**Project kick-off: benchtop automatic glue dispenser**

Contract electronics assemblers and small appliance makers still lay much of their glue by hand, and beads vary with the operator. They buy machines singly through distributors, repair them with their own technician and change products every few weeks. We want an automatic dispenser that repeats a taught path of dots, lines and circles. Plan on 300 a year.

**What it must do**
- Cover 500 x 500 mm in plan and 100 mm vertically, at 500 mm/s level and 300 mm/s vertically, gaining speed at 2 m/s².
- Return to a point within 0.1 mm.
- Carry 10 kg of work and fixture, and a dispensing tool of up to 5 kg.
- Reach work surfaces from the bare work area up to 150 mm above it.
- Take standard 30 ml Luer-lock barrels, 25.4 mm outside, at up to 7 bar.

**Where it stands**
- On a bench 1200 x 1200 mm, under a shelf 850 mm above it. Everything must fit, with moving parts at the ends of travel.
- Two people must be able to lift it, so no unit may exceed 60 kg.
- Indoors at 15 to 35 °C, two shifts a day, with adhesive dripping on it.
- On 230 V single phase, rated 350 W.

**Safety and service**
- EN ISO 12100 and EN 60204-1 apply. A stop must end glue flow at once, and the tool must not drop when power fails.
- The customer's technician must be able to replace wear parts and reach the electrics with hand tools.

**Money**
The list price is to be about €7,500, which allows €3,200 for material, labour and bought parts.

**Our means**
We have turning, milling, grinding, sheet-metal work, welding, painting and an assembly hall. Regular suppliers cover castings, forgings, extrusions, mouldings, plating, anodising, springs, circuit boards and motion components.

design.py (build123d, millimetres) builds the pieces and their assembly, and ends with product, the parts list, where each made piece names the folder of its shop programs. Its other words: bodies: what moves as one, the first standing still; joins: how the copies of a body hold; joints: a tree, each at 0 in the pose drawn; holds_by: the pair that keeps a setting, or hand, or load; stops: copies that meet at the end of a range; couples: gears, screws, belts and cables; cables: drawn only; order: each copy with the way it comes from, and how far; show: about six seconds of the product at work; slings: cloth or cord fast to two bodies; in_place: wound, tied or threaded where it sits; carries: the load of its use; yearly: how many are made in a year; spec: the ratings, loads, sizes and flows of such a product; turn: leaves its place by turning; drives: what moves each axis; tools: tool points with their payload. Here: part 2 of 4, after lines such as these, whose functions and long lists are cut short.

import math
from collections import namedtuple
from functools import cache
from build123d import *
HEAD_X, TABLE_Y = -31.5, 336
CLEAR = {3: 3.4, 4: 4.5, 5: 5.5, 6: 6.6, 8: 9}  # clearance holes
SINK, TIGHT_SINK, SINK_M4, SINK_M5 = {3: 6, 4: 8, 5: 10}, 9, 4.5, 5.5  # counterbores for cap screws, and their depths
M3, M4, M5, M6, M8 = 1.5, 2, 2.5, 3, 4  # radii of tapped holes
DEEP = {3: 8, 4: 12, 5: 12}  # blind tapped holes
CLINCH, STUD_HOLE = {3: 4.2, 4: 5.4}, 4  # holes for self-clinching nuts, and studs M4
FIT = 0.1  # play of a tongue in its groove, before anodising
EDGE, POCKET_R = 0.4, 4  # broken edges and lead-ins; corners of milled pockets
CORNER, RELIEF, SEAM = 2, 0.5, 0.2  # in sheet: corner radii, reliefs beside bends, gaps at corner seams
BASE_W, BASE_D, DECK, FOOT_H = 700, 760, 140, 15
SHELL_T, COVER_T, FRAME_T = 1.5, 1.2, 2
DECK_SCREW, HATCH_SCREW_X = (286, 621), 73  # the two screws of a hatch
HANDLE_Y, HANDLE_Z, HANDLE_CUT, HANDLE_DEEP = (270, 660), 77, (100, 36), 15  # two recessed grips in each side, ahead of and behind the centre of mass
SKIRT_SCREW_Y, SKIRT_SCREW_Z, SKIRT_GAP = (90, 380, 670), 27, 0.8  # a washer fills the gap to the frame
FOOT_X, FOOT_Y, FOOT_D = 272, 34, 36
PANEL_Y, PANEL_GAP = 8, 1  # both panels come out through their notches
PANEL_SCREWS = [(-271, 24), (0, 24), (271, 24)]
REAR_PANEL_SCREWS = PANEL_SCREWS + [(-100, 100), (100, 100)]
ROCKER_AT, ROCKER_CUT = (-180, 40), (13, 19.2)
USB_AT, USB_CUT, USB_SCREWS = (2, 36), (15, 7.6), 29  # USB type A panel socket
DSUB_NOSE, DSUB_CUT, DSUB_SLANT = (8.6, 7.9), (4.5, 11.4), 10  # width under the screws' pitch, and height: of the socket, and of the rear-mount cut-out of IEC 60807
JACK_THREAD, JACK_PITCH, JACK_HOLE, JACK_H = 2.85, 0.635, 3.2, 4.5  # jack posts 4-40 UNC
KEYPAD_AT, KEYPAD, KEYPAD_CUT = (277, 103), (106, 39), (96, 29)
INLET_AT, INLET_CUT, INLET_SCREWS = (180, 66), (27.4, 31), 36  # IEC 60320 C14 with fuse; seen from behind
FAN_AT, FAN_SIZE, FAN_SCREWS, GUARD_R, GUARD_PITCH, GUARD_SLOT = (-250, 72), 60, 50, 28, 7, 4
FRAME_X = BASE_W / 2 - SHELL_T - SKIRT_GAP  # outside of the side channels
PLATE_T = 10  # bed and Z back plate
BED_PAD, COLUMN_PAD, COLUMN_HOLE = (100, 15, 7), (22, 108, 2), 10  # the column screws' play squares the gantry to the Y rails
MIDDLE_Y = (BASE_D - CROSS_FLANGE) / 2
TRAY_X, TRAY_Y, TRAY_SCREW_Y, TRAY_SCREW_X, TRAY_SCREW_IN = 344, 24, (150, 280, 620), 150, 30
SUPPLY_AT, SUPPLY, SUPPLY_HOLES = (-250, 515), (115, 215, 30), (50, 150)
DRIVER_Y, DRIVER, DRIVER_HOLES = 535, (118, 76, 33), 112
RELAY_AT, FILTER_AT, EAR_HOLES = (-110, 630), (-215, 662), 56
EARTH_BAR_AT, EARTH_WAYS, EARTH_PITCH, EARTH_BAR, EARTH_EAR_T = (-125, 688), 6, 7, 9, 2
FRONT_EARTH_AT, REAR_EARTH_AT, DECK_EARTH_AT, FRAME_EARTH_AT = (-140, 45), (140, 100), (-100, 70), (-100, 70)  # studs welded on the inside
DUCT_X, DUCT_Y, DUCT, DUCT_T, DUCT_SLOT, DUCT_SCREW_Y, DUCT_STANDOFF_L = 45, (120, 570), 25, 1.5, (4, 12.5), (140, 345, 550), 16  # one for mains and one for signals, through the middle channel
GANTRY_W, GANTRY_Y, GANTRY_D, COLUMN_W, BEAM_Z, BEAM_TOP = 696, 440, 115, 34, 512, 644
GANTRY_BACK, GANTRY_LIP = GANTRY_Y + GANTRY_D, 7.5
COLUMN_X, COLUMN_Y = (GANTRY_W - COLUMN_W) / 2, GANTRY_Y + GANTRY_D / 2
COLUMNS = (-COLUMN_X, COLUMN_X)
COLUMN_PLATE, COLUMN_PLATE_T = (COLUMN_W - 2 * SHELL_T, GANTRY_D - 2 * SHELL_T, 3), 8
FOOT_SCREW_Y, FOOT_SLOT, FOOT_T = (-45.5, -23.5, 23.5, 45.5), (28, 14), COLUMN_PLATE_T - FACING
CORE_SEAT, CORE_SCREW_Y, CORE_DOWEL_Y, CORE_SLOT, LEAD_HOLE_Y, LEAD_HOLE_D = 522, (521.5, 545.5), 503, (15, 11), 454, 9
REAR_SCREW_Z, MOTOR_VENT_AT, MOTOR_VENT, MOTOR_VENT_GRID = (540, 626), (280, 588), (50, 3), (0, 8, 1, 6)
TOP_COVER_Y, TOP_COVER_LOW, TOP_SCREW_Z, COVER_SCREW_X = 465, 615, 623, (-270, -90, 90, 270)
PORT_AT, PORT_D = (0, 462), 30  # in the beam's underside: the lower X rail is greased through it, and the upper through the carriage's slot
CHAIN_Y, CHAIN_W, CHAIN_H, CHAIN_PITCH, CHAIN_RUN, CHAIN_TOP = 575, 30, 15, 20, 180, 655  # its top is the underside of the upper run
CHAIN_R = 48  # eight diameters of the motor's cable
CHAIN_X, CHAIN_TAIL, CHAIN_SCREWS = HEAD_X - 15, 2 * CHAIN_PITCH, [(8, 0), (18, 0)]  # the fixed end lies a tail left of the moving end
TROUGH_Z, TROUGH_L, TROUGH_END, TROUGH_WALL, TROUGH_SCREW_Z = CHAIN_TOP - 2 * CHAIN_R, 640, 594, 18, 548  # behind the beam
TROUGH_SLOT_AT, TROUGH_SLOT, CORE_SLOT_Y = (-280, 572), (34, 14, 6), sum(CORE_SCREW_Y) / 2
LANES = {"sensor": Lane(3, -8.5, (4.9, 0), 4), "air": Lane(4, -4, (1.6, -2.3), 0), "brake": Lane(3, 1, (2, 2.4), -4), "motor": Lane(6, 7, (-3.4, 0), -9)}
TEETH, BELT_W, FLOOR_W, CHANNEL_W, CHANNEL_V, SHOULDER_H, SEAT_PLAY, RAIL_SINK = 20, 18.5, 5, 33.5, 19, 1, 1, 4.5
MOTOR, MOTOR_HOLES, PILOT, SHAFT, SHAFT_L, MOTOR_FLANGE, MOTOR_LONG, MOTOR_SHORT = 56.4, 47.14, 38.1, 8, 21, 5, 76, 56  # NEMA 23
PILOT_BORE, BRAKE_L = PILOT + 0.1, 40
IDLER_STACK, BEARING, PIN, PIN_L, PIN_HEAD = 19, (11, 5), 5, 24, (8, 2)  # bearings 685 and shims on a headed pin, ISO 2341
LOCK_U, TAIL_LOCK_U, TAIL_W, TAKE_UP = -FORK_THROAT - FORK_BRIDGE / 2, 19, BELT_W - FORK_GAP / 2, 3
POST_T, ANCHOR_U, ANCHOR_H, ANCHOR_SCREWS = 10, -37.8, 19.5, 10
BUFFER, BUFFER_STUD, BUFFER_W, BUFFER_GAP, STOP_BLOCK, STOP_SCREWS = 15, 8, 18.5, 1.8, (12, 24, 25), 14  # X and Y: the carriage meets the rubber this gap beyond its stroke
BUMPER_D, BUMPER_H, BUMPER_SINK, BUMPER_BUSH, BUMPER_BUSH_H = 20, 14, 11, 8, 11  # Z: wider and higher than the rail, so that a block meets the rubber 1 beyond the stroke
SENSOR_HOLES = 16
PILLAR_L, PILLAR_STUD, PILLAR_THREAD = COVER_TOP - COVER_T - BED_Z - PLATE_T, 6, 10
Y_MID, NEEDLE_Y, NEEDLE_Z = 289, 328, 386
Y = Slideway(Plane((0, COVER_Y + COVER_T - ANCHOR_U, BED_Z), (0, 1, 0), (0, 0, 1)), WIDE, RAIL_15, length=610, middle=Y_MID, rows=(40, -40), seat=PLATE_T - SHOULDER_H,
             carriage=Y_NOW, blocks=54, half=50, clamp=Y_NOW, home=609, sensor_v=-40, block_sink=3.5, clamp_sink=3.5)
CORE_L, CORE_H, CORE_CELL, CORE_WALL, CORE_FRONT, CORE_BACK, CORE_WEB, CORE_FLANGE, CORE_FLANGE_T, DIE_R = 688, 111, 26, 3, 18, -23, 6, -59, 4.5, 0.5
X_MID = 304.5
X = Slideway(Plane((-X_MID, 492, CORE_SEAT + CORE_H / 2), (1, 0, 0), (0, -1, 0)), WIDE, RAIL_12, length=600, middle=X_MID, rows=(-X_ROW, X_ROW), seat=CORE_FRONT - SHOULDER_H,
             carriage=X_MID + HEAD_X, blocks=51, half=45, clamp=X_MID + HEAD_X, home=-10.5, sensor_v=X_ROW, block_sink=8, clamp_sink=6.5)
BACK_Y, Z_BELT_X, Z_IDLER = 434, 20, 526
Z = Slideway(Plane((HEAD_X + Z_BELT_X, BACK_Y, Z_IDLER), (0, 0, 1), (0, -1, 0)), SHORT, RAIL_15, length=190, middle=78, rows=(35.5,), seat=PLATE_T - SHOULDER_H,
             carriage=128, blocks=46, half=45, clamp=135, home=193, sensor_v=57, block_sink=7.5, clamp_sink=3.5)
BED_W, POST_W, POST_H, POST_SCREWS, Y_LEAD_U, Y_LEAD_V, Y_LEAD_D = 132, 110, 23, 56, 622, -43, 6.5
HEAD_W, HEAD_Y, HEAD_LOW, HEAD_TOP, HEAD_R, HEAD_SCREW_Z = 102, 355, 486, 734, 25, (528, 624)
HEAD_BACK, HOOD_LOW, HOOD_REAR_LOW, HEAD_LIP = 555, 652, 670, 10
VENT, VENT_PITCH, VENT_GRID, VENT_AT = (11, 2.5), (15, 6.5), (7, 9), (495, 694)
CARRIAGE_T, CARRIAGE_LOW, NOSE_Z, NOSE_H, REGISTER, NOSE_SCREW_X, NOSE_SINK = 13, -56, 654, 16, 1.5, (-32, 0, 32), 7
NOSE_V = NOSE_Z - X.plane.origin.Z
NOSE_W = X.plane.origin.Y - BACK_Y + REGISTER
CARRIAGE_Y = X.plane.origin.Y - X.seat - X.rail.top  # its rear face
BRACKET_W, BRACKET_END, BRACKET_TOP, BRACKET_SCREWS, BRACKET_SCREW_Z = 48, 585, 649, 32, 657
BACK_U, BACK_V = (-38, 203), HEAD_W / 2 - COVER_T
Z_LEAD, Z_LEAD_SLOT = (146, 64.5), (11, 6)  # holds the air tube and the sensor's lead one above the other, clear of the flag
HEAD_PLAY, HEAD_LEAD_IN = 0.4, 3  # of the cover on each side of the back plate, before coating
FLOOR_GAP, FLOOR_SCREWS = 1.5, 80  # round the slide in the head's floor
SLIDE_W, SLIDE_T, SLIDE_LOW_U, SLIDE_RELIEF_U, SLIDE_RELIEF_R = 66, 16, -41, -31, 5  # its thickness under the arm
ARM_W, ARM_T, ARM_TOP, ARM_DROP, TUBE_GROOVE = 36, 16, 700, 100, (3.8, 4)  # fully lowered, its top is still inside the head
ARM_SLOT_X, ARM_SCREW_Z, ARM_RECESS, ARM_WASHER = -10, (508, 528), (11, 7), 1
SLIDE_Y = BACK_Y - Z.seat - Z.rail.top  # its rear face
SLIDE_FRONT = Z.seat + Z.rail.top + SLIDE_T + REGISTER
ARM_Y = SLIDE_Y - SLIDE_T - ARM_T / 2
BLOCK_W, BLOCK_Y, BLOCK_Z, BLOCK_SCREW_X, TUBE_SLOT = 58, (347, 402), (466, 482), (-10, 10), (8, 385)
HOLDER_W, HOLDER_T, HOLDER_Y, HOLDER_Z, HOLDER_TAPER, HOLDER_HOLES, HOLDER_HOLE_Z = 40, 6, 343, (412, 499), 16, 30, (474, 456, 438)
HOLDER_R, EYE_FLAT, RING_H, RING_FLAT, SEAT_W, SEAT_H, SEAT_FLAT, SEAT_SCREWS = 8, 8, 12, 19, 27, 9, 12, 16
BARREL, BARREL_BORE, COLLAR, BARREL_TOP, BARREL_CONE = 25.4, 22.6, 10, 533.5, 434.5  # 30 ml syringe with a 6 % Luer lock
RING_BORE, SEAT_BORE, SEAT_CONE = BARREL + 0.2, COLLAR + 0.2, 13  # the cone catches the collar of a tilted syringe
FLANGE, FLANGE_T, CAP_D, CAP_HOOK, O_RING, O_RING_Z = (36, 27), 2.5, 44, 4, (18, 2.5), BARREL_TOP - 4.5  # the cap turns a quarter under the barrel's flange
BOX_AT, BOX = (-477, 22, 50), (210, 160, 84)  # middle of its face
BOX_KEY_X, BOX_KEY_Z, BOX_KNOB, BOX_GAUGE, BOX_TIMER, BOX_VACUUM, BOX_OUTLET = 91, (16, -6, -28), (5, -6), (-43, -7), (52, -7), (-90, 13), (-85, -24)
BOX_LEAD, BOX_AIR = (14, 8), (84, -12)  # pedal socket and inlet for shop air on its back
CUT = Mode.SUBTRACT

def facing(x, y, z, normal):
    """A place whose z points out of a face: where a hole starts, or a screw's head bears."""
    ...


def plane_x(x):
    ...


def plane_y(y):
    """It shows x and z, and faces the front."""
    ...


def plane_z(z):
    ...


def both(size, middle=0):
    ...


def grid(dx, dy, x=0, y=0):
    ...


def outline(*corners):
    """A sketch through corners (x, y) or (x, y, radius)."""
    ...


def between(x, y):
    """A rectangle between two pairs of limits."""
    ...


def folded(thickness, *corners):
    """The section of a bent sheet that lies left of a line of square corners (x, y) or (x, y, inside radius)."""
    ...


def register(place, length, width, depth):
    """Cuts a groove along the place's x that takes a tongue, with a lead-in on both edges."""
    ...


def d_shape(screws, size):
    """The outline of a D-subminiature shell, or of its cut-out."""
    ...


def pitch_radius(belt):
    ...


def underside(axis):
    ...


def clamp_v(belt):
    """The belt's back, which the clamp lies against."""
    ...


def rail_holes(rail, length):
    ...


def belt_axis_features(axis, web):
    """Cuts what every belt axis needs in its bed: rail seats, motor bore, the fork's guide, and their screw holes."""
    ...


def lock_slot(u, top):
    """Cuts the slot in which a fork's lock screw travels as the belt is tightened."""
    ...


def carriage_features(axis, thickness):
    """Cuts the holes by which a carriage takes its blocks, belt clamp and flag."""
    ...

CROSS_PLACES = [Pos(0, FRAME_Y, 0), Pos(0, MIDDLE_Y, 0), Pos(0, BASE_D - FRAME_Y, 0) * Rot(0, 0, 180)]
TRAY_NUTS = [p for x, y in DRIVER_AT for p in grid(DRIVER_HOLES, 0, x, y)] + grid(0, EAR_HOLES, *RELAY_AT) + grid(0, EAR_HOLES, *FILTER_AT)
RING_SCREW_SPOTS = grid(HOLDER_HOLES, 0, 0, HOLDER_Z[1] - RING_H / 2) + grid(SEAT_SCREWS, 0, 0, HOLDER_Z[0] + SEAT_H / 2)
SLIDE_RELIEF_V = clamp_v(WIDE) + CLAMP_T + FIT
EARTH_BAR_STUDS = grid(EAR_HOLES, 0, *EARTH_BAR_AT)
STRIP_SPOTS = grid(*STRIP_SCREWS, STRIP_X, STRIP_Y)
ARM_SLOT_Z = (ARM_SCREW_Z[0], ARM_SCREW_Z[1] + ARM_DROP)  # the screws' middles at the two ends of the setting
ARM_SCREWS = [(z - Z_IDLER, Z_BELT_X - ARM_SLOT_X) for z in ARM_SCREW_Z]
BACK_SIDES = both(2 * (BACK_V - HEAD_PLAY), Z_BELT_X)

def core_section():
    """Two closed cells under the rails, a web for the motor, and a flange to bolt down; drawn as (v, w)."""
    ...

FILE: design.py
def make_beam_core():
    ends, under, origin = both(2 * COLUMN_X, X_MID), -CORE_H / 2, X.plane.origin
    with BuildPart() as core:
        with BuildSketch(plane_x(X_MID - CORE_L / 2)):
            add(core_section())
        extrude(amount=CORE_L)
        belt_axis_features(X, CORE_WEB)
        lock_slot(LOCK_U, FLOOR_W)
        with Locations(*grid(0, ANCHOR_SCREWS, ANCHOR_U + POST_T / 2)):
            Hole(CLEAR[4] / 2, FLOOR_W)
        with BuildSketch(plane_y(under)):  # the flange's screws and cable ways
            with Locations(*[(u, origin.Y - y) for u in ends for y in CORE_SCREW_Y]):
                Circle(CLEAR[6] / 2)
            with Locations(*[(u, origin.Y - CORE_SLOT_Y) for u in ends]):
                SlotOverall(*CORE_SLOT)
        extrude(amount=-CORE_FLANGE_T, mode=CUT)
        with Locations(*[facing(u, under, origin.Y - CORE_DOWEL_Y, "-Y") for u in ends]):
            CounterSinkHole((PIN + FIT) / 2, (PIN + FIT) / 2 + EDGE, CORE_WALL, 90)
        with Locations(*[(X_MID + x, TOP_SCREW_Z - origin.Z, CORE_BACK) for x in COVER_SCREW_X]):
            Hole(M3, CORE_WALL)
    return core.part


def make_beam_top_cover():  # closes the beam's top behind the carriage's slot
    t, wall = COVER_T, X.plane.origin.Y - CORE_BACK
    with BuildPart() as cover:
        with BuildSketch(Plane.YZ):
            add(folded(t, (TOP_COVER_Y, BEAM_TOP - t), (wall, BEAM_TOP - t), (wall, TOP_COVER_LOW)))
        extrude(amount=GANTRY_W / 2 - SHELL_T - RELIEF, both=True)
        with Locations(*[facing(x, wall, TOP_SCREW_Z, "-Y") for x in COVER_SCREW_X]):
            Hole(CLEAR[3] / 2, t)
    return cover.part


def make_chain_trough():
    t, wall = COVER_T, GANTRY_BACK + 2 * COVER_T
    with BuildPart() as trough:
        with BuildSketch(Plane.YZ):
            add(folded(t, (wall, TROUGH_Z - TROUGH_WALL), (wall, TROUGH_Z - t), (TROUGH_END, TROUGH_Z - t), (TROUGH_END, TROUGH_Z + TROUGH_WALL)))
        extrude(amount=TROUGH_L / 2, both=True)
        with Locations(*[(CHAIN_X - CHAIN_TAIL + x, CHAIN_Y + y, TROUGH_Z) for x, y in CHAIN_SCREWS]):
            Hole(CLINCH[3] / 2, t)
        with Locations(*[facing(x, wall, TROUGH_SCREW_Z, "+Y") for x in COVER_SCREW_X]):
            Hole(CLEAR[3] / 2, t)
    return trough.part


def make_beam_rear_cover():
    t, seam = COVER_T, X.plane.origin.Y - CORE_BACK + COVER_T + RELIEF - GANTRY_BACK
    with BuildPart() as cover:
        with BuildSketch(plane_y(t)):
            add(between(both(GANTRY_W - 4 * SHELL_T), (BEAM_Z, BEAM_TOP - 2 * t)))
            with Locations(*[(x, z) for x in COLUMNS for z in REAR_SCREW_Z]):
                Circle(CLEAR[3] / 2, mode=CUT)
            with Locations(*[(x, TROUGH_SCREW_Z) for x in COVER_SCREW_X]):
                Circle(CLINCH[3] / 2, mode=CUT)
            with Locations(TROUGH_SLOT_AT):
                RectangleRounded(*TROUGH_SLOT, mode=CUT)
            with Locations(MOTOR_VENT_AT), GridLocations(*MOTOR_VENT_GRID):
                SlotOverall(*MOTOR_VENT, mode=CUT)
        extrude(amount=t)
        with BuildSketch(Plane.YZ):  # its top meets the top cover
            add(folded(t, (t, BEAM_TOP - GANTRY_LIP), (t, BEAM_TOP), (seam, BEAM_TOP)))
        extrude(amount=GANTRY_W / 2 - COLUMN_W, both=True)
        with BuildSketch(plane_z(BEAM_TOP)):  # and widens over the columns
            add(between(both(GANTRY_W - 2 * (SHELL_T + RELIEF)), (seam, -2 * SHELL_T - RELIEF)))
        extrude(amount=-t)
    return cover.part


def make_x_carriage():
    low, (nose_foot, top) = underside(X), both(NOSE_H, NOSE_V)
    with BuildPart() as carriage:
        with BuildSketch(plane_x(X.carriage)):  # a channel clears the belt, and the nose reaches over the beam's face
            add(outline((CARRIAGE_LOW, low), (-CHANNEL_V, low), (-CHANNEL_V, CHANNEL_W), (CHANNEL_V, CHANNEL_W), (CHANNEL_V, low), (top, low),
                        (top, NOSE_W), (nose_foot, NOSE_W), (nose_foot, low + CARRIAGE_T), (CARRIAGE_LOW, low + CARRIAGE_T)))
        extrude(amount=X.half, both=True)
        carriage_features(X, CARRIAGE_T)
        with Locations(*[facing(X.carriage + u, NOSE_V, low, "-Z") for u in NOSE_SCREW_X]):
            CounterBoreHole(CLEAR[5] / 2, SINK[5] / 2, NOSE_SINK, NOSE_W - low)
        with Locations(*[(u, BRACKET_SCREW_Z - X.plane.origin.Z, low) for u in both(BRACKET_SCREWS, X.carriage)]):
            Hole(M3, DEEP[3])
    return carriage.part


def make_chain_bracket():
    t = FRAME_T
    with BuildPart() as bracket:
        with BuildSketch(Plane.YZ):
            add(folded(t, (CARRIAGE_Y, NOSE_Z + NOSE_H / 2), (CARRIAGE_Y, BRACKET_TOP - t), (BRACKET_END, BRACKET_TOP - t)))
        extrude(amount=BRACKET_W / 2, both=True)
        with Locations(*[facing(x, CARRIAGE_Y, BRACKET_SCREW_Z, "-Y") for x in both(BRACKET_SCREWS)]):
            Hole(CLEAR[3] / 2, t)
        with Locations(*[(CHAIN_X - HEAD_X + x, CHAIN_Y + y, BRACKET_TOP) for x, y in CHAIN_SCREWS]):
            Hole(CLINCH[3] / 2, t)
    return bracket.part


# ---------------------------------------------------------------- head and Z axis
def back_plate_outline():
    """Its upper corners lead the cover on."""
    (low, top), (right, left), c = BACK_U, BACK_SIDES, HEAD_LEAD_IN
    return [(low, right), (top - c, right), (top, right + c), (top, left - c), (top - c, left), (low, left)]


def make_z_back_plate():
    nose = NOSE_Z - Z_IDLER
    with BuildPart() as plate:
        with BuildSketch():
            add(outline(*back_plate_outline()))
        extrude(amount=PLATE_T)
        belt_axis_features(Z, PLATE_T)
        lock_slot(LOCK_U, FLOOR_W)
        register(facing(nose + FIT / 2, Z_BELT_X, 0, "-Z") * Rot(0, 0, 90), 2 * BACK_V, NOSE_H + FIT, REGISTER)  # takes the carriage's nose
        with Locations(*[(nose, Z_BELT_X - x) for x in NOSE_SCREW_X]):
            Hole(M5, PLATE_T)
        with Locations(*grid(0, ANCHOR_SCREWS, ANCHOR_U + POST_T / 2)):
            Hole(CLEAR[4] / 2, PLATE_T)
        with BuildSketch(), Locations(Z_LEAD):
            SlotOverall(*Z_LEAD_SLOT)
        extrude(amount=PLATE_T, mode=CUT)
        with Locations(*[facing(z - Z_IDLER, v, PLATE_T / 2, "+Y") for z in HEAD_SCREW_Z for v in BACK_SIDES]):  # for the cover
            Hole(M3, DEEP[3])
        with Locations(*[facing(BACK_U[0], v, PLATE_T / 2, "-X") for v in both(FLOOR_SCREWS, Z_BELT_X)]):  # for the floor
            Hole(M3, DEEP[3])
    return plate.part


def make_z_slide():
    low, top, sides = underside(Z), Z.carriage + Z.half, both(SLIDE_W, Z_BELT_X)
    with BuildPart() as slide:
        with BuildSketch(plane_z(low)):
            add(between((SLIDE_LOW_U, top), sides))
        extrude(amount=SLIDE_FRONT - low)
        register(Pos((SLIDE_LOW_U + top) / 2, Z_BELT_X, SLIDE_FRONT), top - SLIDE_LOW_U, ARM_W + FIT, REGISTER)  # guides the arm
        with BuildSketch(plane_z(low)):  # clears the belt and the fork
            add(outline((SLIDE_RELIEF_U, sides[0]), (top, sides[0]), (top, SLIDE_RELIEF_V), (SLIDE_RELIEF_U, SLIDE_RELIEF_V, SLIDE_RELIEF_R)))
        extrude(amount=CHANNEL_W - low, mode=CUT)
        carriage_features(Z, SLIDE_T)
        with Locations(*[(u, v, low + SLIDE_T) for u, v in ARM_SCREWS]):
            Hole(M5, SLIDE_T)
    return slide.part


def make_tool_arm():
    """With the slide down, two screws are loosened from the front, and it sets the holder to the work: at 96 lower, the needle's stroke ends on the table."""
    low, (front, rear) = BLOCK_Z[1] - REGISTER, both(ARM_T, ARM_Y)
    with BuildPart() as arm:
        with BuildSketch(plane_z(low)):
            add(between(both(ARM_W), (front, rear)))
            add(between(both(TUBE_GROOVE[0]), (front, front + TUBE_GROOVE[1])), mode=CUT)  # grips the air tube
        extrude(amount=ARM_TOP - low)
        with BuildSketch(plane_y(front)), Locations((ARM_SLOT_X, sum(ARM_SLOT_Z) / 2)):  # recess for heads and washers
            SlotCenterToCenter(ARM_SLOT_Z[1] - ARM_SLOT_Z[0], ARM_RECESS[0], rotation=90)
        extrude(amount=-ARM_RECESS[1], mode=CUT)
        with BuildSketch(plane_y(front)), Locations((ARM_SLOT_X, sum(ARM_SLOT_Z) / 2)):  # the slot's ends stop on the screws
            SlotOverall(ARM_SLOT_Z[1] - ARM_SLOT_Z[0] + 2 * M5, CLEAR[5], rotation=90)
        extrude(amount=-ARM_T, mode=CUT)
        with Locations(*[facing(x, ARM_Y, low, "-Z") for x in BLOCK_SCREW_X]):
            Hole(M4, DEEP[4])
    return arm.part


def make_head_floor():  # keeps fingers from the Z belt
    wide, narrow = SLIDE_W / 2 + FLOOR_GAP, ARM_W / 2 + FLOOR_GAP
    rear, step, front = SLIDE_Y + FLOOR_GAP, BACK_Y - SLIDE_FRONT - FLOOR_GAP, ARM_Y - ARM_T / 2 - FLOOR_GAP
    half = [(narrow, front, RELIEF), (narrow, step, RELIEF), (wide, step, RELIEF), (wide, rear, RELIEF)]
    with BuildPart() as floor:
        with BuildSketch():
            with Locations((0, (HEAD_Y + HEAD_LIP + RELIEF + BACK_Y) / 2)):
                RectangleRounded(2 * (BACK_V - RELIEF), BACK_Y - HEAD_Y - HEAD_LIP - RELIEF, CORNER)
            add(outline(*half, *[(-x, y, r) for x, y, r in half[::-1]]), mode=CUT)
        extrude(amount=FRAME_T)
        with Locations(*grid(FLOOR_SCREWS, 0, 0, BACK_Y - PLATE_T / 2)):
            Hole(CLEAR[3] / 2, FRAME_T)
        with Locations((Z_BELT_X, BACK_Y - BELT_W)):  # a key reaches the jack screw
            Hole(CLEAR[5] / 2, FRAME_T)
    return floor.part


def make_head_cover():
    with BuildPart() as cover:
        with BuildSketch(Plane.YZ):
            add(folded(COVER_T, (HEAD_BACK, HOOD_REAR_LOW), (HEAD_BACK, HEAD_TOP), (HEAD_Y, HEAD_TOP, HEAD_R - COVER_T), (HEAD_Y, HEAD_LOW), (HEAD_Y + HEAD_LIP, HEAD_LOW)))
        extrude(amount=BACK_V, both=True)
    return cover.part


def make_head_side():
    with BuildPart() as side:
        with BuildSketch():
            add(outline((HEAD_Y, HEAD_LOW, 2 * COVER_T), (BACK_Y, HEAD_LOW, CORNER), (BACK_Y, HOOD_LOW, CORNER), (HEAD_BACK, HOOD_LOW, CORNER), (HEAD_BACK, HEAD_TOP, 2 * COVER_T), (HEAD_Y, HEAD_TOP, HEAD_R)))
            with Locations(VENT_AT), GridLocations(*VENT_PITCH, *VENT_GRID):
                SlotOverall(*VENT, mode=CUT)
        extrude(amount=COVER_T)
        with Locations(*[(BACK_Y - PLATE_T / 2, z) for z in HEAD_SCREW_Z]):
            Hole(CLEAR[3] / 2, COVER_T)
    return side.part


def make_tool_block():
    seat, high = HOLDER_Y + HOLDER_T, BLOCK_Z[1] - BLOCK_Z[0]
    with BuildPart() as block:
        with BuildSketch(plane_z(BLOCK_Z[0])):
            add(between(both(BLOCK_W), BLOCK_Y))
            with Locations((0, BLOCK_Y[0])):  # for the air tube
                SlotOverall(2 * (TUBE_SLOT[1] - BLOCK_Y[0]), TUBE_SLOT[0], rotation=90, mode=CUT)
        extrude(amount=high)
        register(facing(0, BLOCK_Y[0], sum(BLOCK_Z) / 2, "-Y") * Rot(0, 0, 90), high, HOLDER_W + FIT, seat - BLOCK_Y[0])  # for the holder plate
        register(Pos(0, ARM_Y, BLOCK_Z[1]), BLOCK_W, ARM_T + FIT, REGISTER)  # for the arm
        with Locations(*[facing(x, ARM_Y, BLOCK_Z[0], "-Z") for x in BLOCK_SCREW_X]):
            CounterBoreHole(CLEAR[4] / 2, SINK[4] / 2, SINK_M4, high)
        with Locations(*[facing(x, seat, HOLDER_HOLE_Z[0], "-Y") for x in both(HOLDER_HOLES)]):
            Hole(M4, DEEP[4])
    return block.part


def holder_outline():
    x, (low, top) = HOLDER_W / 2, HOLDER_Z
    return [(-SEAT_W / 2, low), (SEAT_W / 2, low), (x, low + HOLDER_TAPER, HOLDER_R), (x, top), (-x, top), (-x, low + HOLDER_TAPER, HOLDER_R)]


def make_holder_plate():
    with BuildPart() as plate:
        with BuildSketch():
            add(outline(*holder_outline()))
        extrude(amount=-HOLDER_T)
        with Locations(*[(x, z) for x in both(HOLDER_HOLES) for z in HOLDER_HOLE_Z]):  # the lower pairs set it higher
            Hole(CLEAR[4] / 2, HOLDER_T)
        with Locations(*RING_SCREW_SPOTS):
            Hole(CLEAR[3] / 2, HOLDER_T)
    return plate.part


def eye_outline(width, flat):
    x, back = width / 2, HOLDER_Y - NEEDLE_Y
    return [(-x, -flat, x - EYE_FLAT / 2), (x, -flat, x - EYE_FLAT / 2), (x, back), (-x, back)]


def holder_eye(width, flat, height, bore, mouth, screws, thumb):
    """A ring round the syringe, with a thumb screw in front."""
    with BuildPart() as eye:
        with BuildSketch():
            add(outline(*eye_outline(width, flat)))
        extrude(amount=height)
        with Locations((0, 0, height)):
            CounterSinkHole(bore / 2, mouth / 2, height, 90)
        with Locations(facing(0, -flat, height / 2, "-Y")):
            Hole(thumb, flat)
        with Locations(*[facing(x, HOLDER_Y - NEEDLE_Y, height / 2, "+Y") for x in both(screws)]):
            Hole(M3, DEEP[3])
    return eye.part


def make_barrel_ring():
    return holder_eye(HOLDER_W, RING_FLAT, RING_H, RING_BORE, RING_BORE + 2 * EDGE, HOLDER_HOLES, M4)


def make_needle_seat():
    return holder_eye(SEAT_W, SEAT_FLAT, SEAT_H, SEAT_BORE, SEAT_CONE, SEAT_SCREWS, M3)


# ---------------------------------------------------------------- bought parts, drawn to their catalogue sizes
def span(x, y, z):
    """A block between three pairs of limits."""
    (x0, x1), (y0, y1), (z0, z1) = sorted(x), sorted(y), sorted(z)
    return Solid.make_box(x1 - x0, y1 - y0, z1 - z0, Plane((x0, y0, z0)))


def drawn(section, axis, start, end):
    """A section drawn out along X (from y, z), Y (from x, z) or Z (from x, y)."""
    plane = {"X": plane_x, "Y": plane_y, "Z": plane_z}[axis](start)
    return Solid.extrude((plane * section).face(), Vector(*[(end - start) * (axis == a) for a in "XYZ"]))


def turned(*profile):
    """A body of revolution about z through (radius, z) corners."""
    return Solid.revolve((Plane.XZ * outline(*profile)).face(), 360, Axis.Z)


def rod(d, start, end):
    return Solid.make_cylinder(d / 2, abs(end - start), plane_z(min(start, end)))


def pad(x, y, length, width, radius, start, end):
    """A round-cornered slab."""
    with BuildSketch(mode=Mode.PRIVATE) as shape, Locations((x, y)):
        if 2 * radius < min(length, width) - 0.01:
            RectangleRounded(length, width, radius)
        elif length > width:
            SlotOverall(length, width)
        else:
            Circle(radius)
    return drawn(shape.sketch_local, "Z", start, end)


def unit(*solids, less=()):
    with BuildPart() as part:
        add(list(solids))
        if less:
            add(list(less), mode=CUT)
    return part.part


def hexagon(across, start, end):
    with BuildSketch(mode=Mode.PRIVATE) as shape:
        RegularPolygon(across / 2, 6, major_radius=False)
    return drawn(shape.sketch_local, "Z", start, end)


def rods(spots, d, start, end):
    return [rod(d, start, end).moved(Pos(x, y)) for x, y in spots]


SCREW_HEADS = {"ISO4762": {3: (5.5, 3, 2.5), 4: (7, 4, 3), 5: (8.5, 5, 4), 6: (10, 6, 5), 8: (13, 8, 6)}, "ISO7380": {3: (5.7, 1.65, 2), 4: (7.6, 2.2, 2.5), 5: (9.5, 2.75, 3)}}


@cache
def screw(name):
    kind, size = name.split()
    d, length = map(int, size[1:].split("x"))
    head, high, key = SCREW_HEADS[kind][d]
    crown = [(head / 2, 0.9 * high), (0.45 * head, high)] if kind == "ISO4762" else [(head / 2, 0.15 * high), (0.42 * head, 0.55 * high), (0.22 * head, high)]
    return unit(turned((0, -length), (0.38 * d, -length), (d / 2, 0.12 * d - length), (d / 2, 0), (head / 2, 0), *crown, (0, high)), less=[hexagon(key, 0.45 * high, high)])


def nut(d, across, high):
    return unit(hexagon(across, 0, high), less=[rod(d, 0, high)])


def lock_nut(d, across, high, collar):
    return unit(hexagon(across, 0, high), rod(0.9 * across, high, collar), less=[rod(d, 0, collar)])


def weld_nut():
    return unit(span(both(7), both(7), (0, 3.5)), less=[rod(4, 0, 3.5)])


def sleeve(outer, bore, high):
    return unit(rod(outer, 0, high), less=[rod(bore, 0, high)])


def clinch_nut(d, across, high):
    return unit(rod(across, 0, high), rod(CLINCH[d], -0.9, 0), less=[rod(d, -0.9, high)])


def earth_tag():
    return unit(rod(8.5, 0, 1), span((-16, 0), both(4), (0, 1)), span((-16, -8), both(4), (0, 4)), less=[rod(4.3, 0, 1)])


def earth_way(k):
    return (k - (EARTH_WAYS - 1) / 2) * EARTH_PITCH


def earth_bar():
    return unit(span(both(EAR_HOLES + 10), both(EARTH_BAR), (0, EARTH_EAR_T)), span(both(EARTH_WAYS * EARTH_PITCH), both(EARTH_BAR), (0, EARTH_BAR)),
                less=rods(grid(EAR_HOLES, 0), 4.3, 0, EARTH_EAR_T) + rods([(earth_way(k), 0) for k in range(EARTH_WAYS)], 3, EARTH_BAR - 2, EARTH_BAR))


def grommet(length, width, radius, depth):
    """A flanged rubber sleeve, 3 % larger than its opening."""
    grown = lambda by, start, end: pad(0, 0, length + 2 * by, width + 2 * by, radius + by, start, end)
    return unit(grown(round(0.015 * (length + width) / 2, 2), -depth, 0), grown(1.2, 0, 1.5), less=[grown(-0.8, -depth, 1.5)])


def dowel(length):
    return unit(turned((0, 0), (PIN / 2 - 0.3, 0), (PIN / 2, 0.8), (PIN / 2, length - 0.8), (PIN / 2 - 0.3, length), (0, length)))


def headed_pin():
    (d, high), r = PIN_HEAD, PIN / 2
    return unit(turned((0, 0), (d / 2, 0), (d / 2, high), (r, high), (r, high + PIN_L - 1), (r - 0.5, high + PIN_L), (0, high + PIN_L)))


def thumb_screw(d, length, head):
    grooves = [span((head / 2 - 0.3, head), both(0.5), (2, 5)).moved(Rot(0, 0, a)) for a in range(0, 360, 20)]
    return unit(rod(d, -length, 0), rod(d + 2, 0, 2), rod(head, 2, 5), less=grooves)


def rail_section(rail, length, play=0.0):
    w, waist, h = rail.width / 2 + play, 0.42 * rail.width + play, rail.height
    half = [(w, 0), (w, 0.45 * h), (waist, 0.58 * h), (waist, 0.68 * h), (w, 0.8 * h), (w, 0.95 * h + play), (w - 0.05 * h, h + play)]
    return drawn(outline(*half, *[(-v, z) for v, z in half[::-1]]), "X", *both(length))


def profile_rail(axis):
    rail = axis.rail
    spots = [(u, 0) for u in rail_holes(rail, axis.length)]
    return unit(rail_section(rail, axis.length), less=rods(spots, 3.5, 0, rail.height) + rods(spots, 6, rail.height - RAIL_SINK, rail.height))


def rail_block(rail):
    return unit(span(both(0.63 * rail.block_l), both(rail.block_w), (rail.gap, rail.top)), span(both(rail.block_l), both(rail.block_w - 1), (rail.gap, rail.top - 0.6)),
                less=[rail_section(rail, rail.block_l, 0.15), *rods(grid(*rail.holes), 3, rail.top - rail.thread, rail.top)])


def motor_slice(top, low):
    corners = [span((MOTOR_HOLES / 2 - 4.8, MOTOR), (MOTOR_HOLES / 2 - 4.8, MOTOR), (low, top)).moved(Rot(0, 0, a)) for a in range(0, 360, 90)]
    return unit(span(both(MOTOR), both(MOTOR), (low, top)), less=corners)


def motor_lead(length):
    """Where the cable leaves the rear cap."""
    return 0, -MOTOR / 2 - 3, 8.4 - length


def motor_caps(length):
    _, y, z = motor_lead(length)
    return unit(pad(0, 0, MOTOR, MOTOR, 4, -MOTOR_FLANGE, 0), rod(PILOT, 0, 1.6), motor_slice(14 - length, -length), span(both(10), (y, 0), (z - 4, z + 4)),
                less=[rod(SHAFT + 0.2, 7 - length, 1.6), *rods(grid(MOTOR_HOLES, MOTOR_HOLES), 5.1, -MOTOR_FLANGE, 0)])


def brake_lead():
    return motor_lead(MOTOR_LONG + BRAKE_L)


def motor_brake():
    """Springs close it on the motor's rear shaft when its coil has no current."""
    (_, y, z), end = brake_lead(), -MOTOR_LONG - BRAKE_L
    return unit(motor_slice(-MOTOR_LONG, -MOTOR_LONG - MOTOR_FLANGE), rod(MOTOR, end, -MOTOR_LONG - MOTOR_FLANGE), span(both(8), (y, 0), (z - 3, z + 3)))


def motor_stator(length):
    return unit(motor_slice(-MOTOR_FLANGE, 14 - length), less=[rod(32.6, 14 - length, -MOTOR_FLANGE)])


def motor_rotor(length):
    return unit(rod(SHAFT, 7.2 - length, SHAFT_L), rod(32, 14.3 - length, -MOTOR_FLANGE - 0.3), less=[span(both(SHAFT), (SHAFT / 2 - 0.5, SHAFT), (2, SHAFT_L))])


def wheel_faces(belt):
    return BELT_W - belt.width / 2 - 1.5, BELT_W + belt.width / 2 + 1.5


def toothed_wheel(belt):
    (low, top), r, deep = wheel_faces(belt), pitch_radius(belt) - belt.land, belt.tooth[0][1] + 0.08
    groove = drawn(outline((r + 0.2, -belt.tooth[2][0] - 0.12), (r + 0.2, belt.tooth[2][0] + 0.12), (r - deep / 2, belt.tooth[1][0] + 0.08), (r - deep, belt.tooth[0][0]), (r - deep, -belt.tooth[0][0]), (r - deep / 2, -belt.tooth[1][0] - 0.08)), "Z", low + 1, top - 1)
    return unit(rod(2 * r, low, top), rod(belt.flange, low, low + 1), rod(belt.flange, top - 1, top), less=[groove.moved(Rot(0, 0, 360 * k / TEETH)) for k in range(TEETH)])


def set_screw_w(belt):
    return wheel_faces(belt)[0] - 3.75


SET_SCREWS = (("+X", (SHAFT / 2, 0)), ("+Y", (0, SHAFT / 2 - 0.5)))  # the second bears on the shaft's flat


def drive_pulley(belt):
    low, top = wheel_faces(belt)
    return unit(toothed_wheel(belt), rod(16, low - 7.5, low), less=[rod(SHAFT, 0, top), *[rod(4, 0, 9).moved(facing(0, 0, set_screw_w(belt), n)) for n, _ in SET_SCREWS]])


def pulley_screws(belt):
    return unit(*[unit(rod(4, 0, 4), less=[hexagon(2, 2, 4)]).moved(facing(*at, set_screw_w(belt), n)) for n, at in SET_SCREWS])


def idler(belt):
    (low, top), (outer, wide) = wheel_faces(belt), BEARING
    return unit(toothed_wheel(belt), less=[rod(outer - 1.2, low, top), rod(outer - 0.01, low, low + wide), rod(outer - 0.01, top - wide, top)])


def spacer_length(belt):
    return (IDLER_STACK - belt.width - 3) / 2


def timing_belt(belt):
    r, c = pitch_radius(belt), belt.span

    def on_loop(s, h):
        """s along the pitch line from the top of the idler, h outside it."""
        way, s = (1, s) if s < c + math.pi * r else (-1, s - c - math.pi * r)
        angle = max(s - c, 0) / r
        return c / 2 + way * (min(s, c) - c / 2 + (r + h) * math.sin(angle)), way * (r + h) * math.cos(angle)

    half = [(u, -belt.land - deep) for u, deep in belt.tooth[::2]]
    tooth = [(-u, h) for u, h in half[::-1]] + half
    inside = [on_loop((k + 0.5) * belt.pitch + u, h) for k in range(round(2 * c / belt.pitch) + TEETH) for u, h in tooth]
    with BuildPart() as loop:
        with BuildSketch(mode=Mode.PRIVATE) as back:
            with Locations((c / 2, 0)):
                SlotCenterToCenter(c, 2 * clamp_v(belt))
        extrude(Face(back.sketch_local.wire(), [Wire.make_polygon(inside)]).moved(Pos(0, 0, BELT_W - belt.width / 2)), amount=belt.width, dir=(0, 0, 1))
    return loop.part


def home_sensor():
    return unit(pad(0, 0, 8, 22, 1, 0, 3), span(both(8), both(10), (0, 23)), less=[span(both(8), both(4), (9, 23)), *rods(grid(0, SENSOR_HOLES), 3.2, 0, 3)])


def bumper():
    """The screw's head lies sunk in the rubber."""
    return unit(turned((BUMPER_BUSH / 2, 0), (BUMPER_D / 2, 0), (BUMPER_D / 2, BUMPER_H, 1), (BUMPER_SINK / 2, BUMPER_H), (BUMPER_SINK / 2, BUMPER_BUSH_H - 0.5), (BUMPER_BUSH / 2, BUMPER_BUSH_H - 0.5)))


def buffer():
    return unit(turned((0, 1.5), (BUFFER / 2, 1.5), (BUFFER / 2, BUFFER, 1), (0, BUFFER)))


def buffer_stud():
    return unit(rod(BUFFER, 0, 1.5), rod(4, -BUFFER_STUD, 0))


def pillar():
    return unit(hexagon(7, 0, PILLAR_L), rod(4, -PILLAR_STUD, 0), less=[rod(4, PILLAR_L - PILLAR_THREAD, PILLAR_L)])


def port_plug():
    """Six barbed fingers under a flat head."""
    r, t = PORT_D / 2 - 0.05, SHELL_T
    body = turned((0, 0), (r - 1.3, 0), (r - 1.3, -7), (r - 0.5, -7), (r + 0.5, -t - 0.3), (r, -t), (r, 0), (r + 2.5, 0), (r + 2.5, 1.2, 0.8), (0, 1.2))
    return unit(body, less=[span(both(2 * PORT_D), both(2), (-7, 0)).moved(Rot(0, 0, a)) for a in (0, 60, 120)])

def side_handle():
    """A pocket with a rim, and two barbs behind the skirt on each long side."""
    w, h = HANDLE_CUT[0] - 0.4, HANDLE_CUT[1] - 0.4
    barbs = [drawn(outline((s * h / 2, -SHELL_T), (s * (h / 2 + 0.7), -SHELL_T - 0.1), (s * h / 2, -7)), "X", *both(10, x)) for s in (-1, 1) for x in both(w / 2)]
    return unit(pad(0, 0, w + 10, h + 10, 4, 0, 1.5), pad(0, 0, w, h, CORNER, -HANDLE_DEEP, 0), *barbs, less=[pad(0, 0, w - 3.2, h - 3.2, 1, 1.6 - HANDLE_DEEP, 1.5)])


def wiring_duct():
    """Slotted walls, whose fingers turn in over the leads."""
    x, t, (slot, pitch) = DUCT / 2, DUCT_T, DUCT_SLOT
    half = [(x, 0), (x, DUCT), (x / 3, DUCT), (x / 3, DUCT - t), (x - t, DUCT - t), (x - t, t)]
    slots = [span(both(2 * DUCT), both(slot, DUCT_Y[0] + k * pitch), (slot, DUCT)) for k in range(1, round((DUCT_Y[1] - DUCT_Y[0]) / pitch))]
    return unit(drawn(outline(*half, *[(-a, z) for a, z in half[::-1]]), "Y", *DUCT_Y), less=slots + rods([(0, y) for y in DUCT_SCREW_Y], CLEAR[3], 0, t))


def drag_chain():
    """Along x from its ends, the lower run on z = 0: side links, with a bar above and below in each."""
    r, h, side = CHAIN_R, CHAIN_H, CHAIN_W / 2 - 2.5
    loop = lambda radius: drawn(outline((-CHAIN_TAIL, r + h / 2 - radius), (CHAIN_RUN + radius, r + h / 2 - radius, radius - 0.01), (CHAIN_RUN + radius, r + h / 2 + radius, radius - 0.01), (-CHAIN_TAIL, r + h / 2 + radius)), "Y", *both(CHAIN_W))
    joints = [Pos(k * CHAIN_PITCH, 0, h / 2 + up * 2 * r) for up, first in ((0, 2 - CHAIN_TAIL // CHAIN_PITCH), (1, 2)) for k in range(first, CHAIN_RUN // CHAIN_PITCH + 1)]
    joints += [Pos(CHAIN_RUN, 0, r + h / 2) * Rot(0, -a, 0) * Pos(0, 0, -r) for a in [180 * k / 8 for k in range(1, 8)]]
    gaps = [span(both(7), both(2 * side), both(h + 2)), *[span(both(1.2), (s * (CHAIN_W / 2 - 0.8), s * CHAIN_W), both(h + 2)) for s in (-1, 1)]]
    ends = [Pos(-CHAIN_TAIL, 0, 0), Pos(0, 0, 2 * r)]
    with BuildPart() as chain:
        add(loop(r + h / 2))
        add(loop(r - h / 2), mode=CUT)
        add(unit(loop(r + h / 2 - 2), less=[loop(r - h / 2 + 2)]) & span((-CHAIN_TAIL, 2 * CHAIN_RUN), both(2 * side), (0, 2 * r + h)), mode=CUT)
        add(span((-CHAIN_TAIL, 0), both(CHAIN_W), (2 * r, 2 * r + h)), mode=CUT)
        add([gap.moved(joint) for joint in joints for gap in gaps], mode=CUT)
        add([cut.moved(end) for end in ends for cut in (span((0, 24), both(2 * side), (2, h)), *rods(CHAIN_SCREWS, CLEAR[3], 0, 2))], mode=CUT)  # open end links
        comb = unit(span((0, 3), both(CHAIN_W), (0, h)), less=[cut for d, y, *_ in LANES.values() for cut in (rod(d, 0, 3).moved(facing(0, y, h / 2, "+X")), span((0, 3), both(0.8 * d, y), (h / 2, h)))])
        add([comb.moved(end) for end in ends])  # their combs grip the leads
    return chain.part


def rubber_foot():
    return unit(turned((0, 0), (FOOT_D / 2 - 2, 0, 2), (FOOT_D / 2, FOOT_H), (0, FOOT_H)), less=[foot_stud()])


def foot_stud():
    return unit(rod(FOOT_D - 4, FOOT_H - 2, FOOT_H), rod(8, FOOT_H, FOOT_H + 13))


def power_supply():
    w, length, h = SUPPLY
    front = -length / 2
    return unit(span(both(w), (front + 17, length / 2), (0, h)), span(both(w), both(length), (0, 6)),
                less=[*rods(grid(*SUPPLY_HOLES), 4, 0, 5), *[pad(0, 50 + 7 * k, 2 * math.sqrt(900 - 49 * k * k), 4, 2, h - 1, h) for k in range(-3, 4)]])


def supply_terminals():
    front = -SUPPLY[1] / 2
    return unit(span(both(88), (front + 2, front + 17), (6, 18)), less=[span(both(7.6, 9.5 * k), (front, front + 14), (14, 18)) for k in range(-4, 5)])


def stepper_driver():
    length, w, h = DRIVER
    return unit(span(both(length), both(w), (0, 3)), span(both(104), (12 - w / 2, w / 2), (0, h)), span((-48, -20), (-w / 2, 0), (0, 16)), span((-5, 48), (-w / 2, 0), (0, 16)),
                less=[*rods(grid(DRIVER_HOLES, 0), CLEAR[3], 0, 3), *[span((8 * k - 2, 8 * k + 2), (-10, w / 2), (h - 5, h)) for k in range(-5, 6)]])


def eared_can(width, high):
    """A relay's or a filter's can, with two fixing ears."""
    return unit(pad(0, 0, 16, EAR_HOLES + 10, 4, 0, 1.5), pad(0, 0, width, 44, 3, 0, high - 2), less=rods(grid(0, EAR_HOLES), CLEAR[3], 0, 1.5))


def tab_block(width, high):
    """The can's insulating top, with four 6.3 mm tabs."""
    return unit(pad(0, 0, width, 44, 3, high - 2, high), *[span(both(6.3, x), both(0.8, y), (high, high + 8)) for x, y in grid(14, 28)])


def fan():
    blades = [span((10, 27), both(1), both(16)).moved(Pos(0, 0, -12.5) * Rot(0, 0, 360 * k / 7) * Rot(50, 0, 0)) for k in range(7)]
    frame = unit(pad(0, 0, FAN_SIZE, FAN_SIZE, 4, -25, 0), less=[rod(57, -25, 0), *rods(grid(FAN_SCREWS, FAN_SCREWS), 4, -25, 0)])
    return unit(frame, rod(26, -23, 0), span(both(58), both(3), (-3, 0)), span(both(3), both(58), (-3, 0)), *blades)


def mains_inlet():
    mouth = drawn(outline((-12, -3), (12, -3), (12, 8), (7, 13), (-7, 13), (-12, 8)), "Z", -13, 3)
    body = unit(pad(0, 0, 44, 35, 5, 0, 3), pad(0, 0, INLET_CUT[0] - 0.4, INLET_CUT[1] - 0.4, 1.5, -18, 0), less=[mouth, pad(0, -10, 23, 8, 1, 2, 3), *rods(grid(INLET_SCREWS, 0), CLEAR[3], 0, 3)])
    return unit(body, *[span((x - 1, x + 1), (y - 2, y + 2), (-24, -1)) for x, y in ((-7, 3), (0, 7), (7, 3))])


def rocker_body():
    w, h = ROCKER_CUT[0] - 0.2, ROCKER_CUT[1] - 0.2
    barbs = [drawn(outline((s * h / 2, -SHELL_T), (s * (h / 2 + 0.5), -SHELL_T - 0.1), (s * h / 2, -7)), "X", -3, 3) for s in (-1, 1)]
    return unit(pad(0, 0, 15, 21, 1, 0, 2), span(both(w), both(h), (-11, 0)), *barbs, *[span(both(4.8), (y - 0.4, y + 0.4), (-17, -11)) for y in both(7)], less=[span(both(10), both(17), (0, 2))])


def rocker():
    return unit(drawn(outline((-8.5, 0), (8.5, 0), (8.5, 2.4), (0, 2.8), (-8.5, 5)), "X", *both(10)))


def usb_socket():
    back = -SHELL_T
    return unit(pad(0, 0, USB_SCREWS + 8, 11, 5, back - 8, back), pad(0, 0, 18, 10, 2, back - 28, back), pad(0, 0, 14.4, 7, 1, back, 0.5),
                less=[unit(span(both(12.5), both(5.1), (-9, 0.5)), less=[span(both(11), (0.3, 2.1), (-9, -0.3))]), *rods(grid(USB_SCREWS, 0), 3, back - 8, back)])


def d_sub(screws, ways):
    back, rows = -SHELL_T, ((ways + 1) // 2, ways // 2)
    contacts = [(2.77 * (k - (n - 1) / 2), y) for n, y in zip(rows, (1.42, -1.42)) for k in range(n)]
    return unit(pad(0, 0, screws + 6, 12.5, 1, back - 1, back), drawn(d_shape(screws, DSUB_NOSE), "Z", back - 9, JACK_H), *rods(grid(screws, 0), 5.6, back - 5, back),
                less=[*rods(contacts, 1.1, 0, JACK_H), *rods(grid(screws, 0), JACK_THREAD, back - 5, back)])


def jack_post():
    return unit(hexagon(4.75, 0, JACK_H), rod(JACK_THREAD, -6, 0), less=[rod(JACK_THREAD, 0.5, JACK_H)])


def bulkhead(bore):
    """A 12 mm panel fitting: the trigger socket, or the air union."""
    return unit(rod(15, 0, 2), rod(12, -16, 7), less=[rod(*bore)])


KEYS_BLUE = [(1, 8), (1, -3.5), (14, 2.5), (14, -9), (27, 8), (27, -3.5)]
KEYS_ORANGE = [(-42.5, -9.5), (-31.5, -9.5), (-20.5, -9.5), (41, 2.5), (41, -9)]
DISPLAY, KEYPAD_LAMP = (-31.5, 6, 31, 12), (41, 11)


def keypad():
    x, y, w, h = DISPLAY
    frames = [unit(pad(cx, 0, length, 33, 3, 0.7, 1), less=[pad(cx, 0, length - 1.2, 31.8, 2.4, 0.7, 1)]) for cx, length in ((-31.5, 38), (20, 60))]
    return unit(pad(0, 0, *KEYPAD, 1, 0, 1), pad(0, 0, KEYPAD_CUT[0] - 1, KEYPAD_CUT[1] - 1, 2, -7, 0), less=[pad(x, y, w, h, 0.5, 0.2, 1), *frames])


def keypad_keys(spots):
    return unit(*[pad(x, y, 9.5, 8.5, 2.5, 1, 1.6) for x, y in spots])


def keypad_display():
    digits = [unit(pad(DISPLAY[0] + x, DISPLAY[1], 6, 9, 0.5, 0.8, 1), less=[pad(DISPLAY[0] + x, DISPLAY[1] + y, 4, 3, 0.3, 0.8, 1) for y in (-2, 2)]) for x in (-9, 0, 9)]
    return unit(pad(*DISPLAY, 0.5, 0.2, 1), *rods([KEYPAD_LAMP], 2.5, 1, 1.4), less=digits)


def button_body():
    return unit(pad(0, 0, 24, 18, 1.5, 0, 5), rod(16, -14, 0), rod(14, -24, -14), *[span((x - 0.25, x + 0.25), both(2.8), (-31, -24)) for x in both(8)], less=[pad(0, 0, 21, 15, 1, 2, 5)])


def stop_body():
    return unit(turned((0, -14), (8, -14), (8, 0), (12.5, 0), (12.5, 9, 1), (8, 9), (8, 15), (0, 15)), span(both(15), both(19), (-30, -14)).intersect(rod(15.6, -30, -14)).solid(),
                *[span((x - 0.25, x + 0.25), (y - 1.4, y + 1.4), (-37, -30)) for x, y in grid(8, 6)])


def stop_head():
    grips = rods([(17.3 * math.cos(math.radians(a)), 17.3 * math.sin(math.radians(a))) for a in range(0, 360, 30)], 3, 18, 27)
    return unit(turned((8, 13), (11, 13), (12, 17), (16.5, 19), (16.5, 24.5, 2), (7, 27), (0, 27), (0, 15), (8, 15)), less=grips)


def syringe():
    r, bore, seat, low = BARREL / 2, BARREL_BORE / 2, HOLDER_Z[0] + SEAT_H, HOLDER_Z[0]
    wall = turned((1.1, low - 2), (1.95, low - 2), (2.2, low + 6), (4, low + 6), (4, low), (COLLAR / 2, low), (COLLAR / 2, seat - (SEAT_CONE - COLLAR) / 2), (SEAT_CONE / 2, seat), (SEAT_CONE / 2, seat + 3), (r, BARREL_CONE), (r, BARREL_TOP),
                  (bore, BARREL_TOP), (bore, BARREL_CONE + 0.8), (1.1, seat + 1))
    return unit(wall, unit(pad(0, 0, *FLANGE, 12, BARREL_TOP - FLANGE_T, BARREL_TOP), less=[rod(BARREL_BORE, 0, BARREL_TOP)]))


def syringe_piston():
    bore, z = BARREL_BORE / 2 + 0.03, 500
    return unit(turned((0, z - 8), (bore, z), (bore, z + 12), (bore - 1, z + 12), (bore - 1, z + 1), (0, z - 6.5)))


def syringe_cap():
    """Its two hooks bear the 280 N of 7 bar; the O-ring is squeezed by 18 %."""
    z, r, root, (low, high), under = BARREL_TOP, BARREL_BORE / 2 - 0.15, O_RING[0] / 2 + 0.25, both(3.3, O_RING_Z), BARREL_TOP - FLANGE_T
    plug = turned((1.25, z - 8), (r - 0.5, z - 8), (r, z - 7.5), (r, low), (root, low), (root, high), (r, high), (r, z), (13, z), (13, z + 3), (4, z + 3), (4, z + 8), (2, z + 8), (2, z + 3), (1.25, z + 3))
    rim, lip = FLANGE[0] / 2 + 0.3, FLANGE[0] / 2 - CAP_HOOK
    hooks = turned((r, z), (rim, z), (rim, under), (lip, under), (lip, under - 2.5), (CAP_D / 2, under - 2.5), (CAP_D / 2, z + 3, 1), (r, z + 3))
    return unit(plug, unit(hooks, less=[span(both(CAP_D), (s * 8, s * CAP_D), (0, z + 3)) for s in (-1, 1)] + [span(both(2 * lip), both(CAP_D), (0, z))]))


def o_ring():
    bore, cord = O_RING
    return unit(Solid.make_torus((bore + cord) / 2, cord / 2))


def needle_hub():
    """Its 6 % Luer taper is wedged 0.04 tight on the syringe's tip."""
    low = HOLDER_Z[0]
    return unit(turned((0.6, 398.5), (1.6, 398.5), (3, low - 3), (3, low + 3), (4, low + 3), (4, low + 4), (2.12, low + 4), (1.93, low - 2), (0.6, low - 6)))


def needle_tube():
    return unit(rod(1.2, NEEDLE_Z, 404), less=[rod(0.85, NEEDLE_Z, 404)])


# The dispense controller is drawn with its face on z = 0, x to the right and y up.
def controller_case():
    w, deep, h = BOX
    chassis = unit(span(both(w - 3), (-h / 2, h / 2 - 1.5), (-deep, 0)), less=[span(both(w), (1.5 - h / 2, h), (1.5 - deep, -1.5))])
    return unit(chassis, pad(*BOX_GAUGE, 50, 39, 3, 0, 3), pad(*BOX_TIMER, 39, 56, 2, 0, 2), *[rod(9, -deep - 8, -deep).moved(Pos(*p)) for p in (BOX_LEAD, BOX_AIR)],
                pad(-60, -10, 31, 24, 3, -deep - 3, -deep), rod(14, -deep - 8, -deep).moved(Pos(-88, -10)))


def controller_hood():
    w, deep, h = BOX
    return unit(drawn(folded(1.5, (w / 2, -h / 2), (w / 2, h / 2, 0.5), (-w / 2, h / 2, 0.5), (-w / 2, -h / 2)), "Z", -deep, 1.5), less=[span(both(w - 3), (-h, h / 2 - 1.5), (-deep, 0))])


def controller_feet():
    w, deep, h = BOX
    return unit(*[rod(16, 0, BOX_AT[2] - h / 2).moved(facing(a, -h / 2, b, "-Y")) for a, b in grid(w - 40, deep - 40, 0, -deep / 2)])


def controller_trim():
    """Windows, key bezels and lamps."""
    x, y = BOX_TIMER
    wheels = [span((x + u - 2, x + u + 2), (y - 18, y - 12), (3, 4.5)) for u in (-10.5, -3.5, 3.5, 10.5)]
    return unit(pad(*BOX_GAUGE, 28, 22, 0.5, 3, 3.4), pad(x, y + 14.5, 30, 13, 0.5, 2, 2.4), pad(x, y - 15, 31, 17, 0.5, 2, 3), *wheels, *[pad(BOX_KEY_X, z, 18, 18, 1, 0, 3) for z in BOX_KEY_Z],
                *rods([(BOX_KEY_X - 13, z + d) for z in BOX_KEY_Z for d in (-1, 5)], 3, 0, 1.5))


def controller_keys(heights):
    return unit(*[pad(BOX_KEY_X, z, 13, 13, 1, 3, 6) for z in heights])


def controller_knob():
    knurl = [Pos(*BOX_KNOB) * Rot(0, 0, a) * span((14.5, 16), both(0.8), (0, 18)) for a in range(0, 360, 10)]  # on both lock rings
    return unit(turned((0, 0), (15, 0), (15, 6), (11, 6), (11, 12), (15, 12), (15, 18), (9, 18), (9, 28), (21.5, 28), (21.5, 41), (20.5, 42), (0, 42)).moved(Pos(*BOX_KNOB)), less=knurl)


def controller_fittings():
    coupler = unit(hexagon(13, 0, 6), rod(9, 6, 18), rod(17, 18, 35), less=[rod(9, 32, 35), rod(4, 27, 32)])  # with its plug for the 4 mm tube
    return unit(coupler.moved(Pos(*BOX_OUTLET)), unit(hexagon(14, 0, 3), rod(6, 3, 6), rod(12, 6, 14)).moved(Pos(*BOX_VACUUM)))


def controller_works():
    """Transformer, regulator and solenoid valve."""
    floor, back = 1.5 - BOX[2] / 2, 1.5 - BOX[1]
    return unit(span((-92, -44), (floor, floor + 41), (-118, -92)), span((-82, -54), (floor + 6, floor + 35), (-128, -82)), rod(38, -60, -1.5).moved(Pos(*BOX_KNOB)),
                span((58, 82), (-8, 16), (back, back + 26)), span((59, 81), (-7, 15), (back + 26, back + 56)))


def controller_board():
    """The timer board."""
    floor = 1.5 - BOX[2] / 2
    return unit(span((-30, 40), (floor + 6, floor + 7.6), (-140, -80)), *[rod(6, 0, 6).moved(facing(x, floor, z, "+Y")) for x, z in grid(60, 50, 5, -110)], span((-3, 11), (floor + 7.6, floor + 10), (-117, -103)))


# ---------------------------------------------------------------- places
HERE, TURNED = Location(), Rot(0, 0, 180)
AXES = {"Y": Y, "X": X, "Z": Z}
FRONT = facing(0, PANEL_Y, 0, "-Y")
REAR = Plane((0, BASE_D - PANEL_Y, 0), (-1, 0, 0), (0, 1, 0)).location
TRAY, STRIP_TOP = Pos(0, 0, FOOT_H), DECK + COVER_T
HEAD, NEEDLE = Pos(HEAD_X, 0, 0), Pos(HEAD_X, NEEDLE_Y, 0)
KEYPAD_PLACE, BOX_PLACE = facing(KEYPAD_AT[0], 0, KEYPAD_AT[1], "-Y"), facing(*BOX_AT, "-Y")
THUMB_L, DISTANCE_L, STUD_L, STUD_FLANGE = 8, 8, 8, 1
STUDS = {"Front panel-1": FRONT * Pos(*FRONT_EARTH_AT, -SHELL_T) * Rot(180, 0, 0), "Rear panel-1": REAR * Pos(*REAR_EARTH_AT, -SHELL_T) * Rot(180, 0, 0),
         "Base shell-1": facing(*DECK_EARTH_AT, DECK - SHELL_T, "-Z"), "Cross channel-2": facing(FRAME_EARTH_AT[0], MIDDLE_Y + FRAME_T, FRAME_EARTH_AT[1], "+Y")}
TAGS = {owner: stud * Pos(0, 0, STUD_FLANGE) for owner, stud in STUDS.items()}
BAR_ENDS = [TRAY * Pos(x, y) for x, y in EARTH_BAR_STUDS]
SIDES = ((-1, "-X"), (1, "+X"))
WELD_NUTS = {  # on each channel of the frame
    **{f"Cross channel-{k + 1}": [c * facing(x, FRAME_T, z, "+Y") for x, z in panel_screws] + [c * Pos(x, TRAY_SCREW_IN, FOOT_H + FRAME_T) for x in both(2 * TRAY_SCREW_X)]
       for k, (c, panel_screws) in enumerate(zip(CROSS_PLACES, (PANEL_SCREWS, [], REAR_PANEL_SCREWS)))},
    **{f"{side} channel-1": [facing(s * (FRAME_X - FRAME_T), y, SKIRT_SCREW_Z, inward) for y in SKIRT_SCREW_Y] + [Pos(s * COLUMN_X, y, FOOT_H + FRAME_T) for y in TRAY_SCREW_Y]
       + [facing(s * DECK_SCREW[0], DECK_SCREW[1], DECK - SHELL_T - FRAME_T, "-Z")] for side, s, inward in (("Left", -1, "+X"), ("Right", 1, "-X"))},
}
CLINCH_NUTS = {
    "Tray-1": [facing(x, y, FOOT_H - SHELL_T, "-Z") for x, y in TRAY_NUTS],
    "Base shell-1": [facing(x, y, DECK - SHELL_T, "-Z") for x, y in STRIP_SPOTS],
    "Chain trough-1": [facing(CHAIN_X - CHAIN_TAIL + x, CHAIN_Y + y, TROUGH_Z - COVER_T, "-Z") for x, y in CHAIN_SCREWS],
    "Beam rear cover-1": [facing(x, GANTRY_BACK, TROUGH_SCREW_Z, "-Y") for x in COVER_SCREW_X],
    "Chain bracket-1": [facing(CHAIN_X + x, CHAIN_Y + y, BRACKET_TOP - FRAME_T, "-Z") for x, y in CHAIN_SCREWS],
    "Gantry shell-1": [facing(x, GANTRY_BACK - SHELL_T, z, "-Y") for x in COLUMNS for z in REAR_SCREW_Z],
}
GROMMETS = {  # name: length, width, corner radius and depth of the opening, and places
    "Foot grommet": ((*FOOT_SLOT, FOOT_SLOT[1] / 2, FRAME_T + COLUMN_PAD[2] + FOOT_T), [facing(x, COLUMN_Y, DECK - SHELL_T - FRAME_T, "-Z") * Rot(0, 0, 90) for x in COLUMNS]),
    "Core grommet": ((*CORE_SLOT, CORE_SLOT[1] / 2, CORE_FLANGE_T + COLUMN_PLATE_T), [Pos(x, CORE_SLOT_Y, CORE_SEAT + CORE_FLANGE_T) for x in COLUMNS]),
    "Trough grommet": ((*TROUGH_SLOT, 3), [facing(TROUGH_SLOT_AT[0], GANTRY_BACK + COVER_T, TROUGH_SLOT_AT[1], "+Y")]),
    "X lead grommet": ((LEAD_HOLE_D, LEAD_HOLE_D, LEAD_HOLE_D / 2, COLUMN_PLATE_T), [Pos(-COLUMN_X, LEAD_HOLE_Y, CORE_SEAT)]),
    "Y lead grommet": ((Y_LEAD_D, Y_LEAD_D, Y_LEAD_D / 2, PLATE_T), [Y.plane.location * facing(Y_LEAD_U, Y_LEAD_V, 0, "-Z")]),
    "Z lead grommet": ((*Z_LEAD_SLOT, Z_LEAD_SLOT[1] / 2, PLATE_T), [Z.plane.location * facing(*Z_LEAD, 0, "-Z")]),
}


def on(axis, spots, w, normal="+Z"):
    return [axis.plane.location * facing(u, v, w, normal) for u, v in spots]


def at(axis, u=0, v=0, w=0, turn=0):
    return axis.plane.location * Pos(u, v, w) * Rot(0, 0, turn)


def on_panel(side, spots, z=0):
    return [side * Pos(x, y, z) for x, y in spots]


def motor_place(axis):
    return at(axis, axis.belt.span, turn=180 * (axis is not Y))


def rotor_place(axis):
    """On the motor's axis, at the belt's span from the idler, without a turn."""
    return at(axis, axis.belt.span)


def bearing_places(axis):
    low, top = wheel_faces(axis.belt)
    return [at(axis, w=low), at(axis, w=top - BEARING[1])]


def spacer_places(axis):
    return [at(axis, w=BELT_W - IDLER_STACK / 2), at(axis, w=wheel_faces(axis.belt)[1])]
